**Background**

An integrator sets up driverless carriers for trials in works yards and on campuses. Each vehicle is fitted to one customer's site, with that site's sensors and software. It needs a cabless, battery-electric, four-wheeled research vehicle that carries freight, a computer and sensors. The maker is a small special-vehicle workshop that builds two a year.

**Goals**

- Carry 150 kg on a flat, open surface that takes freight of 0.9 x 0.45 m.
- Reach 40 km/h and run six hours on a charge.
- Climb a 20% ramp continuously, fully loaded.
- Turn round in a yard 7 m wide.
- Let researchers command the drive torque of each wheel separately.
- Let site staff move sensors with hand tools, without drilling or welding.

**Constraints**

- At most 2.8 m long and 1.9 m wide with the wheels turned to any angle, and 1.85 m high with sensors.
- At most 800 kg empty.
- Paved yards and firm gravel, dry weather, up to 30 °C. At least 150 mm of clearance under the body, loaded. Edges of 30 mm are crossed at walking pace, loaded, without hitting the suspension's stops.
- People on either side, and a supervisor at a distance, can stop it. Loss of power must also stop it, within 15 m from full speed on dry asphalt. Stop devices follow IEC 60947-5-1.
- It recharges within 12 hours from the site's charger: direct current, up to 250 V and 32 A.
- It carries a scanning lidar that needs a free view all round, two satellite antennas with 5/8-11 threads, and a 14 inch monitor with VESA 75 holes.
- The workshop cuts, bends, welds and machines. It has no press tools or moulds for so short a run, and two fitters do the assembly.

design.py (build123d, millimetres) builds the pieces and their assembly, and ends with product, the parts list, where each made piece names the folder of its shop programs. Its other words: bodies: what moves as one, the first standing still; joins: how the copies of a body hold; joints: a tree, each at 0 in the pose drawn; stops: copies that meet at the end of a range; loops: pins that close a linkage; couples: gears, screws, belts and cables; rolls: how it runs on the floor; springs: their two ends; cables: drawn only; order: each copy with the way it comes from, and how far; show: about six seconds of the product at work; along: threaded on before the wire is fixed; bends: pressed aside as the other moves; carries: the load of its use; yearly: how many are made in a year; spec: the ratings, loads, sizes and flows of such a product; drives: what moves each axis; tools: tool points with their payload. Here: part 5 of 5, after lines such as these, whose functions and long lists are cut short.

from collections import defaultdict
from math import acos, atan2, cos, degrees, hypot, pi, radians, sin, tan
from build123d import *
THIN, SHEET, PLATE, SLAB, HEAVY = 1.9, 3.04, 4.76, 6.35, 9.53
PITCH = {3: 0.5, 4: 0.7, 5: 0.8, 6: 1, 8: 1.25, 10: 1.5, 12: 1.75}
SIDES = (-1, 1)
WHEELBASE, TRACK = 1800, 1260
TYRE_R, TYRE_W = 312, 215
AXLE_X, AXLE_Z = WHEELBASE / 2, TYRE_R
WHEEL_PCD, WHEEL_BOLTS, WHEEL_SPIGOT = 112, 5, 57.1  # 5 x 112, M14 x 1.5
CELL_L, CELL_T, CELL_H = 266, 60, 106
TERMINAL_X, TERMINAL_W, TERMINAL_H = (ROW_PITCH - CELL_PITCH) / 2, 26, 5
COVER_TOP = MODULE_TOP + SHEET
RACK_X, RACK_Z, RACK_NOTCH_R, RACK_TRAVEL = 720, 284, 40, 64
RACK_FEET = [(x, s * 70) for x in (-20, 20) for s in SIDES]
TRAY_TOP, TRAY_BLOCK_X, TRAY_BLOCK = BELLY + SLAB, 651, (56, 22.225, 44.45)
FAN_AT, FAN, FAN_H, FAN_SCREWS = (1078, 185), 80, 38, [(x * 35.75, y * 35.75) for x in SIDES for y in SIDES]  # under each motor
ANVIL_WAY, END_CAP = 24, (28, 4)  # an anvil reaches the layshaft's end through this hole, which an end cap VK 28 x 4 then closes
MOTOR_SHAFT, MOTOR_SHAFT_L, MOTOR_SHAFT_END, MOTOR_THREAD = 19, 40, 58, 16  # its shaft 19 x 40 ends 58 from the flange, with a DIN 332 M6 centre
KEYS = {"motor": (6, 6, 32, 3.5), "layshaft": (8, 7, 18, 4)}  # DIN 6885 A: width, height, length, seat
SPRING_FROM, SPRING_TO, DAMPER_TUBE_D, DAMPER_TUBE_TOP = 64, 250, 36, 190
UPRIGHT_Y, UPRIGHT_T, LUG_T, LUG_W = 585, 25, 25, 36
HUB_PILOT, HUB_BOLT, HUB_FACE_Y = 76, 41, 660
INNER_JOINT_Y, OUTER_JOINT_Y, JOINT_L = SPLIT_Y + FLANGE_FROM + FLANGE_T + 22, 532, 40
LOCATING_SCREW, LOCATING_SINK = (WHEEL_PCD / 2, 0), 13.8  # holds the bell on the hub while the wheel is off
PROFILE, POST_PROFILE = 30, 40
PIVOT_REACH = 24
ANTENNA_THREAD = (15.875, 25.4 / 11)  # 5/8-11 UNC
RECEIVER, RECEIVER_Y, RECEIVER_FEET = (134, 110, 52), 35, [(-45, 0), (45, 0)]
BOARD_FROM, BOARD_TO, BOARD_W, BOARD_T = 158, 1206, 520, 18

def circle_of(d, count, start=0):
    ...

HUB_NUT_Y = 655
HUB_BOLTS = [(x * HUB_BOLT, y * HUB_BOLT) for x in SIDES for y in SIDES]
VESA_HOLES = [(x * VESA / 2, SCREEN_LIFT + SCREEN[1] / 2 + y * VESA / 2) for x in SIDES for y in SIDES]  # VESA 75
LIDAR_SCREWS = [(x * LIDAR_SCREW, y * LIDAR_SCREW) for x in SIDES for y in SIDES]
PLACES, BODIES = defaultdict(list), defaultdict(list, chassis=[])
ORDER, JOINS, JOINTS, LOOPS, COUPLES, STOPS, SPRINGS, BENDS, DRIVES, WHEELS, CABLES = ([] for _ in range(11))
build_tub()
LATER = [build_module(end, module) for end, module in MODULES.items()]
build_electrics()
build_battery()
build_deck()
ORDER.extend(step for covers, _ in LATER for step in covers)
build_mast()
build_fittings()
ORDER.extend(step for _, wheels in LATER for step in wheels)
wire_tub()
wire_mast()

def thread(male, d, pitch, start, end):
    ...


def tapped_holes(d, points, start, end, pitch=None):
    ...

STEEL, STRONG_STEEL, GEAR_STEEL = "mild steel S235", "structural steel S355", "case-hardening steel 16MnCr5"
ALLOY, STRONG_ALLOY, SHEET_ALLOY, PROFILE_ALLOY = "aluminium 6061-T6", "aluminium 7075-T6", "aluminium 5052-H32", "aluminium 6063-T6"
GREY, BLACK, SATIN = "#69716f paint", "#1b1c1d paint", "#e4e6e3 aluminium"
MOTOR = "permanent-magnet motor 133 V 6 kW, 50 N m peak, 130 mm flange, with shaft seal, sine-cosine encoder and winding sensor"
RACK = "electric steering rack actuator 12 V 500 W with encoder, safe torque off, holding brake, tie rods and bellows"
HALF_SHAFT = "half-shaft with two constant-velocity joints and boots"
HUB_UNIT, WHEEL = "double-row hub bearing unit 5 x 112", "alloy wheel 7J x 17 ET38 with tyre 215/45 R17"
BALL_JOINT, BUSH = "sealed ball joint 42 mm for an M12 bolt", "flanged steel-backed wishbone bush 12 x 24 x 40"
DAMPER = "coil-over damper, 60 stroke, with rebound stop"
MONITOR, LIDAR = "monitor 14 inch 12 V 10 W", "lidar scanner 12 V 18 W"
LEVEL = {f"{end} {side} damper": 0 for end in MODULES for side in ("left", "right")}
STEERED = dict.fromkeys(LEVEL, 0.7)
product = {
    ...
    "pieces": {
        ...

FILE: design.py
        "Gusset": {"folder": "gusset", "material": STRONG_STEEL, "finish": GREY},
        "Bulkhead": {"folder": "bulkhead", "material": STRONG_STEEL, "finish": GREY},
        "Top bar": {"folder": "top_bar", "material": STRONG_STEEL, "finish": GREY},
        "Seat bar": {"folder": "seat_bar", "material": STRONG_STEEL, "finish": GREY},
        "Pivot cheek": {"folder": "pivot_cheek", "material": STRONG_STEEL, "finish": GREY},
        "Rack tray": {"folder": "rack_tray", "material": STRONG_STEEL, "finish": GREY},
        "Tray block": {"folder": "tray_block", "material": STRONG_STEEL, "finish": "zinc steel"},
        "Deck": {"folder": "deck", "material": SHEET_ALLOY, "finish": "#8d949b paint"},
        "Top cover": {"folder": "top_cover", "material": SHEET_ALLOY, "finish": "aluminium"},
        "Slope cover": {"folder": "slope_cover", "material": SHEET_ALLOY, "finish": "aluminium"},
        "Lamp bracket": {"folder": "lamp_bracket", "material": SHEET_ALLOY, "finish": "aluminium"},
        "Computer shelf": {"folder": "computer_shelf", "material": SHEET_ALLOY, "finish": "aluminium"},
        "Receiver shelf": {"folder": "receiver_shelf", "material": SHEET_ALLOY, "finish": "aluminium"},
        "Monitor stand": {"folder": "monitor_stand", "material": SHEET_ALLOY, "finish": "aluminium"},
        "Antenna plate": {"folder": "antenna_plate", "material": SHEET_ALLOY, "finish": "aluminium"},
        "Tray": {"folder": "tray", "material": SHEET_ALLOY, "finish": "#55575a paint"},
        "Cell holder": {"folder": "cell_holder", "material": "PETG", "finish": "#d9772b plastic"},
        "Busbar": {"folder": "busbar", "material": "copper", "finish": "tin"},
        "Battery beam": {"folder": "battery_beam", "material": STEEL, "finish": "zinc steel"},
        "Pack cover": {"folder": "pack_cover", "material": "PC", "finish": "#e0691f plastic"},
        "Gearbox case": {"folder": "gearbox_case", "material": ALLOY, "finish": "aluminium"},
        "Gearbox lid": {"folder": "gearbox_lid", "material": ALLOY, "finish": "aluminium"},
        "Gearbox plate": {"folder": "gearbox_plate", "material": STEEL, "finish": BLACK},
        "Layshaft": {"folder": "layshaft", "material": GEAR_STEEL, "finish": "steel"},
        "Motor pinion": {"folder": "motor_pinion", "material": GEAR_STEEL, "finish": "steel"},
        "Layshaft wheel": {"folder": "layshaft_wheel", "material": GEAR_STEEL, "finish": "steel"},
        "Output wheel": {"folder": "output_wheel", "material": GEAR_STEEL, "finish": "steel"},
        "Output shaft": {"folder": "output_shaft", "material": "alloy steel 42CrMo4", "finish": "steel"},
        "Output spacer": {"folder": "output_spacer", "material": "steel C45", "finish": "steel"},
        "Lower arm": {"folder": "lower_arm", "material": ALLOY, "finish": BLACK},
        "Upper arm": {"folder": "upper_arm", "material": ALLOY, "finish": BLACK},
        "Upright A": {"folder": "upright_a", "material": STRONG_ALLOY, "finish": BLACK},
        "Upright B": {"folder": "upright_b", "material": STRONG_ALLOY, "finish": BLACK},
        "Brake bell": {"folder": "brake_bell", "material": ALLOY, "finish": BLACK},
        "Brake disc": {"folder": "brake_disc", "material": STRONG_STEEL, "finish": "#6e5f55 steel"},
        "Rear spring": {"folder": "rear_spring", "material": "spring steel", "finish": "#c9a227 paint"},
        "Spring": {"folder": "spring", "material": "spring steel", "finish": "#2f6fb5 paint"},
        "Rail": {"folder": "rail", "material": PROFILE_ALLOY, "finish": BLACK},
        "Foot beam": {"folder": "foot_beam", "material": PROFILE_ALLOY, "finish": SATIN},
        "Mast upright": {"folder": "mast_upright", "material": PROFILE_ALLOY, "finish": SATIN},
        "Rung": {"folder": "rung", "material": PROFILE_ALLOY, "finish": SATIN},
        "Side rung": {"folder": "side_rung", "material": PROFILE_ALLOY, "finish": SATIN},
        "Portal post": {"folder": "portal_post", "material": PROFILE_ALLOY, "finish": SATIN},
        "Lidar post": {"folder": "lidar_post", "material": PROFILE_ALLOY, "finish": SATIN},
        "Stand post": {"folder": "stand_post", "material": PROFILE_ALLOY, "finish": SATIN},
        "Stand beam": {"folder": "stand_beam", "material": PROFILE_ALLOY, "finish": SATIN},
        "Brace": {"folder": "brace", "material": PROFILE_ALLOY, "finish": SATIN},
        "Board beam": {"folder": "board_beam", "material": PROFILE_ALLOY, "finish": SATIN},
        "Long slot nut": {"folder": "long_slot_nut", "material": STEEL, "finish": "zinc steel"},
        "Lidar plate": {"folder": "lidar_plate", "material": ALLOY, "finish": "aluminium"},
        "Antenna post": {"folder": "antenna_post", "material": ALLOY, "finish": "aluminium"},
        "Antenna base": {"folder": "antenna_base", "material": ALLOY, "finish": BLACK},
        "Load board": {"folder": "load_board", "material": "plywood", "finish": "#96756a paint"},
        "Controller": {"folder": "controller", "material": "FR4", "finish": "green plastic"},
        "Cell": {"bought": "prismatic lithium cell 3.7 V 270 Ah", "finish": "#3d78c2 plastic", "material": "aluminium", "grams": 4300, "threads": tapped_holes(6, [(s * TERMINAL_X, 0) for s in SIDES], CELL_H + TERMINAL_H, CELL_H - 4)},
        "Cell monitor": {"bought": "battery protection and monitor module, 36 cells, with thermistors", "finish": "black plastic", "material": "ABS", "grams": 190},
        "Battery foam": {"bought": "self-adhesive foam strip 38 x 6", "finish": "black foam", "material": "EPDM foam"},
        "Cell pad": {"bought": "self-adhesive foam pad 240 x 68 x 3", "finish": "black foam", "material": "EPDM foam"},
        "Earth lug": {"bought": "crimped ring terminal 6 mm2 M6", "finish": "tin", "material": "copper"},
        "Battery lug": {"bought": "crimped cable lug 35 mm2 M6", "finish": "copper", "material": "copper"},
        "Contactor box": {"bought": "contactor box 133 V 300 A with two main and two charge contactors, precharge relay, converter relay, branch fuses, current sensor and insulation monitor", "finish": "#e0691f plastic", "material": "ABS", "grams": 3400},
        "Converter": {"bought": "DC-DC converter 133 V to 12 V 1500 W, isolated, with enable input and electronically fused outputs", "finish": "aluminium", "material": "aluminium", "grams": 1400},
        "Buffer battery": {"bought": "AGM lead starter battery 12 V 11 Ah 230 A, in its holder with a 150 A fuse", "finish": "black plastic", "material": "ABS", "grams": 4200},
        "Inverter": {"bought": "motor inverter 133 V 6 kW with finned case, CAN and safe torque off", "finish": BLACK, "material": "aluminium", "grams": 1700},
        "Brake unit": {"bought": "electric master cylinder 12 V 200 W with reservoir and drivers for two release motors", "finish": "aluminium", "material": "aluminium", "grams": 1000},
        "Stop button": {"bought": "emergency stop button 22 mm, mushroom head", "finish": "#d3212d plastic", "material": "PA6", "threads": [thread(True, 22, 1.5, (0, 0, 0), (0, 0, -14))]},
        "Stop contacts": {"bought": "contact block 2 NC 24 V 6 A on its M22 nut", "finish": "black plastic", "material": "PA6", "threads": [thread(False, 22, 1.5, (0, 0, 0), (0, 0, -14))]},
        "Reset button": {"bought": "push button 22 mm, flush", "finish": "#2456b8 plastic", "material": "PA6", "threads": [thread(True, 22, 1.5, (0, 0, 0), (0, 0, -14))]},
        "Reset contacts": {"bought": "contact block 1 NO 24 V 6 A on its M22 nut", "finish": "black plastic", "material": "PA6", "threads": [thread(False, 22, 1.5, (0, 0, 0), (0, 0, -14))]},
        "Safety relay": {"bought": "safety relay 12 V 6 A with radio stop receiver: two pulsed channels, force-guided contacts, monitored reset", "finish": "#e3c21b plastic", "material": "ABS", "grams": 350},
        "Main switch": {"bought": "key-operated battery isolator 12 V 150 A with auxiliary contact, M22", "finish": "black plastic", "material": "PA6", "threads": [thread(True, 22, 1.5, (0, 0, 12), (0, 0, -SHEET))]},
        "Switch nut": {"bought": "lock nut M22 x 1.5", "finish": "zinc steel", "material": "steel", "threads": [thread(False, 22, 1.5, (0, 0, 5), (0, 0, 0))]},
        "Service disconnect": {"bought": "manual service disconnect 250 V DC with 250 A fuse, finger-safe", "finish": "#e0691f plastic", "material": "PA6", "grams": 520},
        "Charge socket": {"bought": "charging socket 250 V DC 32 A with earth, pilot, CAN and 12 V pins, plug switch and cap, M32", "finish": "black plastic", "material": "PA6", "threads": [thread(True, 32, 1.5, (0, 0, 0), (0, 0, -16))]},
        "Socket nut": {"bought": "lock nut M32 x 1.5", "finish": "black plastic", "material": "PA6", "threads": [thread(False, 32, 1.5, (0, 0, 7), (0, 0, 0))]},
        "Network switch": {"bought": "Ethernet switch 12 V 8 W", "finish": "black plastic", "material": "aluminium", "grams": 420},
        "Duct grommet": {"bought": "rubber grommet 48 x 12.5", "finish": "black rubber", "material": "rubber EPDM"},
        "Loom grommet": {"bought": "rubber grommet 44 x 3", "finish": "black rubber", "material": "rubber EPDM"},
        "Deck grommet": {"bought": "slit rubber grommet 48 x 3", "finish": "black rubber", "material": "rubber EPDM"},
        "Cable grommet": {"bought": "rubber grommet 28 x 9.5", "finish": "black rubber", "material": "rubber EPDM"},
        "Hose grommet": {"bought": "rubber grommet 16 x 9.5", "finish": "black rubber", "material": "rubber EPDM"},
        "Cable clip": {"bought": "rubber-lined P-clip DIN 3016-1, 9 x 15, for M6", "finish": "blackened steel", "material": "steel DC01", "grams": 9},
        "Hose clip": {"bought": "rubber-lined P-clip DIN 3016-1, 7 x 15, for M6", "finish": "blackened steel", "material": "steel DC01", "grams": 8},
        "Lamp grommet": {"bought": "rubber grommet 12 x 3.5", "finish": "black rubber", "material": "rubber EPDM"},
        "Motor": {"bought": MOTOR, "finish": "#5f9e2f paint", "material": "aluminium", "grams": 7200},
        "Motor rotor": {"bought": MOTOR, "finish": "steel", "material": "steel", "grams": 4300, "threads": tapped_holes(6, [(0, 0)], -MOTOR_SHAFT_END, 16 - MOTOR_SHAFT_END)},
        "Motor key": {"bought": "parallel key DIN 6885 A %d x %d x %d" % KEYS["motor"][:3], "finish": "steel", "material": "steel C45"},
        "Layshaft key": {"bought": "parallel key DIN 6885 A %d x %d x %d" % KEYS["layshaft"][:3], "finish": "steel", "material": "steel C45"},
        "Circlip": {"bought": "circlip DIN 471 29 x 1.5", "finish": "blackened steel", "material": "spring steel"},
        "End washer": {"bought": "shaft end washer 6.6 x 28 x 3", "finish": "blackened steel", "material": "steel"},
        "Fan": {"bought": "fan 12 V 12 W, 80 x 38, 45 l/s, IP68, with finger guard and M4 inserts", "finish": "black plastic", "material": "PBT", "grams": 190, "threads": tapped_holes(4, FAN_SCREWS, 0, 11)},
        "Bearing 6204 inner": {"bought": "BEARING 6204", "finish": "steel"},
        "Bearing 6204 outer": {"bought": "BEARING 6204", "finish": "steel"},
        "Bearing 6205 inner": {"bought": "BEARING 6205", "finish": "steel"},
        "Bearing 6205 outer": {"bought": "BEARING 6205", "finish": "steel"},
        "Bearing 6006 inner": {"bought": "ball bearing 6006, 30 x 55 x 13", "finish": "steel", "material": "bearing steel 100Cr6"},
        "Bearing 6006 outer": {"bought": "ball bearing 6006, 30 x 55 x 13", "finish": "steel", "material": "bearing steel 100Cr6"},
        "Shaft seal": {"bought": "lip seal DIN 3760 36 x 47 x 7", "finish": "black rubber", "material": "rubber NBR"},
        "End cap": {"bought": "sealing end cap VK %d x %d" % END_CAP, "finish": "black rubber", "material": "rubber NBR"},
        "Breather": {"bought": "gearbox breather M10", "finish": "brass", "material": "brass", "threads": [thread(True, 10, 1.5, (0, 0, 0), (0, 0, -10))]},
        "Drain plug": {"bought": "ISO4026 M10x10", "finish": "steel"},
        "Inner joint": {"bought": HALF_SHAFT, "finish": "steel", "material": "steel"},
        "Inner star": {"bought": HALF_SHAFT, "finish": "steel", "material": "steel"},
        "Inner boot": {"bought": HALF_SHAFT, "finish": "black rubber", "material": "rubber CR"},
        "Drive shaft": {"bought": HALF_SHAFT, "finish": BLACK, "material": "steel"},
        "Outer boot": {"bought": HALF_SHAFT, "finish": "black rubber", "material": "rubber CR"},
        "Outer joint": {"bought": HALF_SHAFT, "finish": "steel", "material": "steel", "threads": [thread(True, 20, 1.5, (0, 0, HUB_NUT_Y - OUTER_JOINT_Y - 4), (0, 0, HUB_NUT_Y - OUTER_JOINT_Y + 22))]},
        "Hub bearing": {"bought": HUB_UNIT, "finish": "steel", "material": "steel", "threads": tapped_holes(12, HUB_BOLTS, UPRIGHT_Y, UPRIGHT_Y + 13)},
        "Hub": {"bought": HUB_UNIT, "finish": "steel", "material": "steel", "threads": tapped_holes(14, circle_of(WHEEL_PCD, WHEEL_BOLTS, 36), HUB_FACE_Y, HUB_FACE_Y - 15, 1.5) + tapped_holes(6, [LOCATING_SCREW], HUB_FACE_Y, HUB_FACE_Y - 15)},
        "Hub nut": {"bought": "self-locking flanged axle nut M20 x 1.5", "finish": "zinc steel", "material": "steel", "threads": [thread(False, 20, 1.5, (0, 0, 19), (0, 0, 0))]},
        "Caliper": {"bought": "hydraulic brake caliper with spring-applied brake 450 N m, wound off by a motor and held off by a magnet 12 V 5 W", "finish": BLACK, "material": "aluminium", "grams": 3200},
        "Rim": {"bought": WHEEL, "finish": "#141516 paint", "material": "aluminium A356", "grams": 9500},
        "Tyre": {"bought": WHEEL, "finish": "#4b4845 rubber", "material": "rubber NR", "grams": 9000},
        "Hub cap": {"bought": "centre cap 62 mm", "finish": "chrome", "material": "ABS"},
        "Wheel bolt": {"bought": "wheel bolt M14 x 1.5 x 40", "finish": "chrome", "material": "bolt steel 23MnB4", "threads": [thread(True, 14, 1.5, (0, 0, -10), (0, 0, -40))]},
        "Ball joint": {"bought": BALL_JOINT, "finish": "steel", "material": "steel"},
        "Joint ball": {"bought": BALL_JOINT, "finish": "steel", "material": "steel"},
        "Arm bush": {"bought": BUSH, "finish": "steel", "material": "steel"},
        "Bush sleeve": {"bought": BUSH, "finish": "zinc steel", "material": "steel"},
        "Damper tube": {"bought": DAMPER, "finish": BLACK, "material": "steel", "threads": [thread(True, DAMPER_TUBE_D, 1.5, (0, 0, DAMPER_TUBE_TOP), (0, 0, 48))]},
        "Damper rod": {"bought": DAMPER, "finish": "chrome", "material": "steel", "threads": [thread(True, 14, 1.5, (0, 0, SPRING_TO), (0, 0, SPRING_TO + 12))]},
        "Bump stop": {"bought": "bump stop for a 14 mm damper rod", "finish": "#d8b45a foam", "material": "microcellular polyurethane foam"},
        "Damper eye": {"bought": "damper top eye M14 x 1.5 with spring seat", "finish": BLACK, "material": "steel", "threads": [thread(False, 14, 1.5, (0, 0, SPRING_TO), (0, 0, SPRING_TO + 14))]},
        "Spring collar": {"bought": "threaded spring seat M36 x 1.5", "finish": "aluminium", "material": "aluminium", "threads": [thread(False, DAMPER_TUBE_D, 1.5, (0, 0, 16), (0, 0, 0))]},
        "Lock ring": {"bought": "lock ring M36 x 1.5", "finish": "aluminium", "material": "aluminium", "threads": [thread(False, DAMPER_TUBE_D, 1.5, (0, 0, 5), (0, 0, 0))]},
        "Rack housing": {"bought": RACK, "finish": "aluminium", "material": "aluminium", "grams": 6500, "threads": tapped_holes(8, RACK_FEET, TRAY_TOP - RACK_Z, TRAY_TOP - RACK_Z + 16)},
        "Rack bar": {"bought": RACK, "finish": "steel", "material": "steel"},
        "Rack bellows": {"bought": RACK, "finish": "black rubber", "material": "rubber CR"},
        "Tie rod": {"bought": RACK, "finish": BLACK, "material": "steel"},
        "Tie rod boot": {"bought": RACK, "finish": "black rubber", "material": "rubber CR"},
        "Tie rod ball": {"bought": RACK, "finish": "steel", "material": "steel"},
        "Angle": {"bought": "profile angle 28 x 28, slot 8", "finish": SATIN, "material": "aluminium A380"},
        "Slot nut": {"bought": "slot nut 8, M6", "finish": "zinc steel", "material": "steel", "threads": tapped_holes(6, [(0, 0)], -0.5, -7.3)},
        "Pivot fork": {"bought": "profile pivot 30, fork", "finish": "aluminium", "material": "zinc", "threads": [thread(False, 8, 1.25, (0, 8, 0), (0, PROFILE / 2, 0))]},
        "Pivot eye": {"bought": "profile pivot 30, eye with M8 stud", "finish": "aluminium", "material": "zinc", "threads": [thread(True, 8, 1.25, (0, 0, PIVOT_REACH), (0, 0, PIVOT_REACH + 16))]},
        "Computer": {"bought": "fan-cooled vehicle computer 12 V 200 W with radio link", "finish": "#6b6d66 paint", "material": "aluminium", "grams": 5500},
        "Receiver": {"bought": "two-antenna satellite receiver 12 V 5 W", "finish": "#8f877a paint", "material": "aluminium", "grams": 700, "threads": tapped_holes(4, RECEIVER_FEET, 0, 9)},
        "Monitor": {"bought": MONITOR, "finish": "#c9d2dc paint", "material": "aluminium", "grams": 620, "threads": tapped_holes(4, VESA_HOLES, 0, 7)},
        "Screen": {"bought": MONITOR, "finish": "#1c3f73 plastic", "material": "glass"},
        "Keyboard": {"bought": "compact wireless keyboard", "finish": "#4a4648 plastic", "material": "ABS", "grams": 380},
        "Lidar": {"bought": LIDAR, "finish": "aluminium", "material": "aluminium", "grams": 500, "threads": tapped_holes(4, LIDAR_SCREWS, 0, 9)},
        "Lidar window": {"bought": LIDAR, "finish": "black plastic", "material": "PC"},
        "Camera": {"bought": "Ethernet camera 12 V 3 W with lens and foot", "finish": "#77756f paint", "material": "aluminium", "grams": 140},
        "Antenna": {"bought": "satellite antenna 150 mm, 5/8-11 thread", "finish": "white plastic", "material": "ASA", "grams": 400, "threads": [thread(False, *ANTENNA_THREAD, (0, 0, 0), (0, 0, 16))]},
        "Whip antenna": {"bought": "whip antenna of the radio stop, M6 stud", "finish": "black plastic", "material": "brass", "threads": [thread(True, 6, 1, (0, 0, 0), (0, 0, -HEAVY))]},
        "Lamp": {"bought": "LED work lamp 12 V 18 W", "finish": BLACK, "material": "aluminium", "grams": 380, "threads": tapped_holes(8, [(0, 0)], 0, 14)},
        "Standoff": {"bought": "STANDOFF M3x12", "finish": "steel"},
        "Stud M5x15": {"bought": "STUD M5x15", "finish": "zinc steel"},
        "Clinch nut M6": {"bought": "CLINCH M6", "finish": "zinc steel"},
        "Dowel 6x30": {"bought": "ISO2338 6x30", "finish": "steel"},
        "Dowel 8x20": {"bought": "ISO2338 8x20", "finish": "steel"},
        "Lock nut M12": {"bought": "ISO7040 M12", "finish": "zinc steel"},
        "Lock nut M8": {"bought": "ISO7040 M8", "finish": "zinc steel"},
        "Lock nut M5": {"bought": "ISO7040 M5", "finish": "zinc steel"},
        "Bolt M8x16": {"bought": "ISO4017 M8x16", "finish": "zinc steel"},
        "Bolt M8x20": {"bought": "ISO4017 M8x20", "finish": "zinc steel"},
        "Bolt M8x40": {"bought": "ISO4017 M8x40", "finish": "zinc steel"},
        "Bolt M10x25": {"bought": "ISO4017 M10x25", "finish": "zinc steel"},
        "Bolt M12x60": {"bought": "ISO4017 M12x60", "finish": "zinc steel"},
        "Bolt M12x70": {"bought": "hexagon flange bolt EN 1662 M12 x 70", "finish": "zinc steel", "material": "bolt steel 23MnB4", "threads": [thread(True, 12, PITCH[12], (0, 0, -40), (0, 0, -70))]},
        "Button screw M3x6": {"bought": "ISO7380 M3x6", "finish": "stainless steel"},
        "Button screw M4x8": {"bought": "ISO7380 M4x8", "finish": "stainless steel"},
        "Button screw M4x12": {"bought": "ISO7380 M4x12", "finish": "stainless steel"},
        "Button screw M6x8": {"bought": "ISO7380 M6x8", "finish": "stainless steel"},
        "Button screw M6x10": {"bought": "ISO7380 M6x10", "finish": "stainless steel"},
        "Button screw M6x12": {"bought": "ISO7380 M6x12", "finish": "stainless steel"},
        "Button screw M6x16": {"bought": "ISO7380 M6x16", "finish": "stainless steel"},
        "Button screw M6x20": {"bought": "ISO7380 M6x20", "finish": "stainless steel"},
        "Button screw M6x25": {"bought": "ISO7380 M6x25", "finish": "stainless steel"},
        "Button screw M8x12": {"bought": "ISO7380 M8x12", "finish": "stainless steel"},
        "Button screw M8x20": {"bought": "ISO7380 M8x20", "finish": "stainless steel"},
        "Button screw M8x30": {"bought": "ISO7380 M8x30", "finish": "stainless steel"},
        "Cap screw M5x12": {"bought": "ISO4762 M5x12", "finish": "zinc steel"},
        "Cap screw M6x12": {"bought": "ISO4762 M6x12", "finish": "zinc steel"},
        "Cap screw M6x16": {"bought": "ISO4762 M6x16", "finish": "zinc steel"},
        "Cap screw M6x35": {"bought": "ISO4762 M6x35", "finish": "zinc steel"},
        "Cap screw M6x65": {"bought": "ISO4762 M6x65", "finish": "zinc steel"},
        "Cap screw M8x20": {"bought": "ISO4762 M8x20", "finish": "zinc steel"},
        "Cap screw M8x25": {"bought": "ISO4762 M8x25", "finish": "zinc steel"},
        "Cap screw M8x50": {"bought": "ISO4762 M8x50", "finish": "zinc steel"},
        "Cap screw M10x35": {"bought": "ISO4762 M10x35", "finish": "zinc steel"},
        "Cap screw M12x40": {"bought": "ISO4762 M12x40", "finish": "zinc steel"},
        "Cap screw M12x65": {"bought": "ISO4762 M12x65", "finish": "zinc steel"},
        "Countersunk screw M6x16": {"bought": "ISO10642 M6x16", "finish": "zinc steel"},
    },
    "bodies": dict(BODIES),
    # Clinch nuts, studs and standoffs are pressed until the sheet flows into their grooves; heads and grooves are left out
    "joins": JOINS,
    "joints": JOINTS,
    "stops": STOPS,
    "loops": LOOPS,
    "couples": COUPLES,
    "springs": SPRINGS,
    "bends": BENDS,
    "drives": DRIVES,
    "rolls": {"along": [-1, 0, 0], "wheels": WHEELS},
    "tools": [{"on": "Load board-1", "at": [AXLE_X, 0, COVER_TOP + BOARD_T], "payload_kg": 150}],
    "carries": [{"on": ["Load board-1"], "newtons": 1500}],

    # 133 V (151 V charged), 200 A rated, 300 A peak: two strings of 18 cells, joined through the service disconnect and its 250 A fuse, by 35 mm2 leads
    #   to the contactor box. Behind the main contactors: two 16 mm2 cores to each inverter (limited to 75 A). Behind the charge contactors: 3 x 6 mm2
    #   to the charge socket (32 A), whose pins are dead without a plug. Ahead of both, by a fuse and a relay that only the cell monitor opens:
    #   2 x 2.5 mm2 to the converter (12 A), so that a stop leaves the 12 V up. This rail floats, watched by the insulation monitor.
    # Earth, 6 mm2: each motor to its inverter, each inverter to its module, each module to the tub; contactor box, socket, 12 V minus and deck to the tub.
    # Each motor: three 16 mm2 phases from its inverter (44 A rated, 110 A peak); encoder, winding sensor and fan (1 A) by one screened cable to its signal plug.
    # 12 V: the converter's fused outputs (125 A), and across them, through the main switch, the buffer battery (230 A, no cut-out). Each rack, with
    #   its driver, encoder and holding brake: 2 x 10 mm2 (42 A). Each brake unit: 2 x 4 mm2 (17 A); it drives two calipers, each by a hose and a cable
    #   for release motor and magnet. Computer: 2 x 4 mm2 (20 A); it feeds its fan, monitor, receiver and switch, and the switch feeds lidar and camera.
    #   Controller: 2 x 1.5 mm2 (7 A). All at once take 145 A, of which the buffer gives 20. The key cuts off the buffer and stops the converter;
    #   with the buffer flat, the charger's 12 V pin wakes controller and contactor box.
    # Stop: both buttons and the radio stop trip the safety relay, which stays off until the reset button is pressed and finds a welded contact or crossed
    #   channels by itself. Its output passes the controller's watchdog relay and charging relay, and is then ENABLE, which feeds the safe-torque-off inputs
    #   of inverters and racks, the main contactors' coils and the calipers' magnets (4 x 0.4 A). Without it the springs brake: 4 x 450 N m stop 860 kg from
    #   40 km/h in 9 m, with no current at all. A plug in the socket turns that output from ENABLE to the charge contactors.
    # Controller: it switches the lamps and the coils, and its CAN bus runs to the computer, the charge socket, the contactor box (which reads the
    #   cell monitor), and in each module to inverter, rack, inverter and brake unit. A dual TVS guards the bus at each of the five plugs that it leaves by.
    "cables": CABLES,
    "order": ORDER,
    "show": [
        {"move": {"roll": round(pi * TYRE_R, 1), "front rack": 0, "rear rack": 0, **LEVEL}, "seconds": 2},
        {"move": {"front rack": 28, "rear rack": 28, **dict.fromkeys(LEVEL, 0.2)}, "seconds": 1},
        {"move": {"front rack": -55, "rear rack": 55, **STEERED}, "seconds": 1.2},
        {"move": {"front rack": 0, "rear rack": 0, **LEVEL}, "seconds": 0.8},
        {"move": {"roll": 0, "front rack": 0, "rear rack": 0, **LEVEL}, "seconds": 2},
    ],
    "spec": {"grams": 680000, "size": [WHEELBASE + 2 * TYRE_R, TRACK + TYRE_W, 1653], "volts": 133, "run_hours": 6},
}
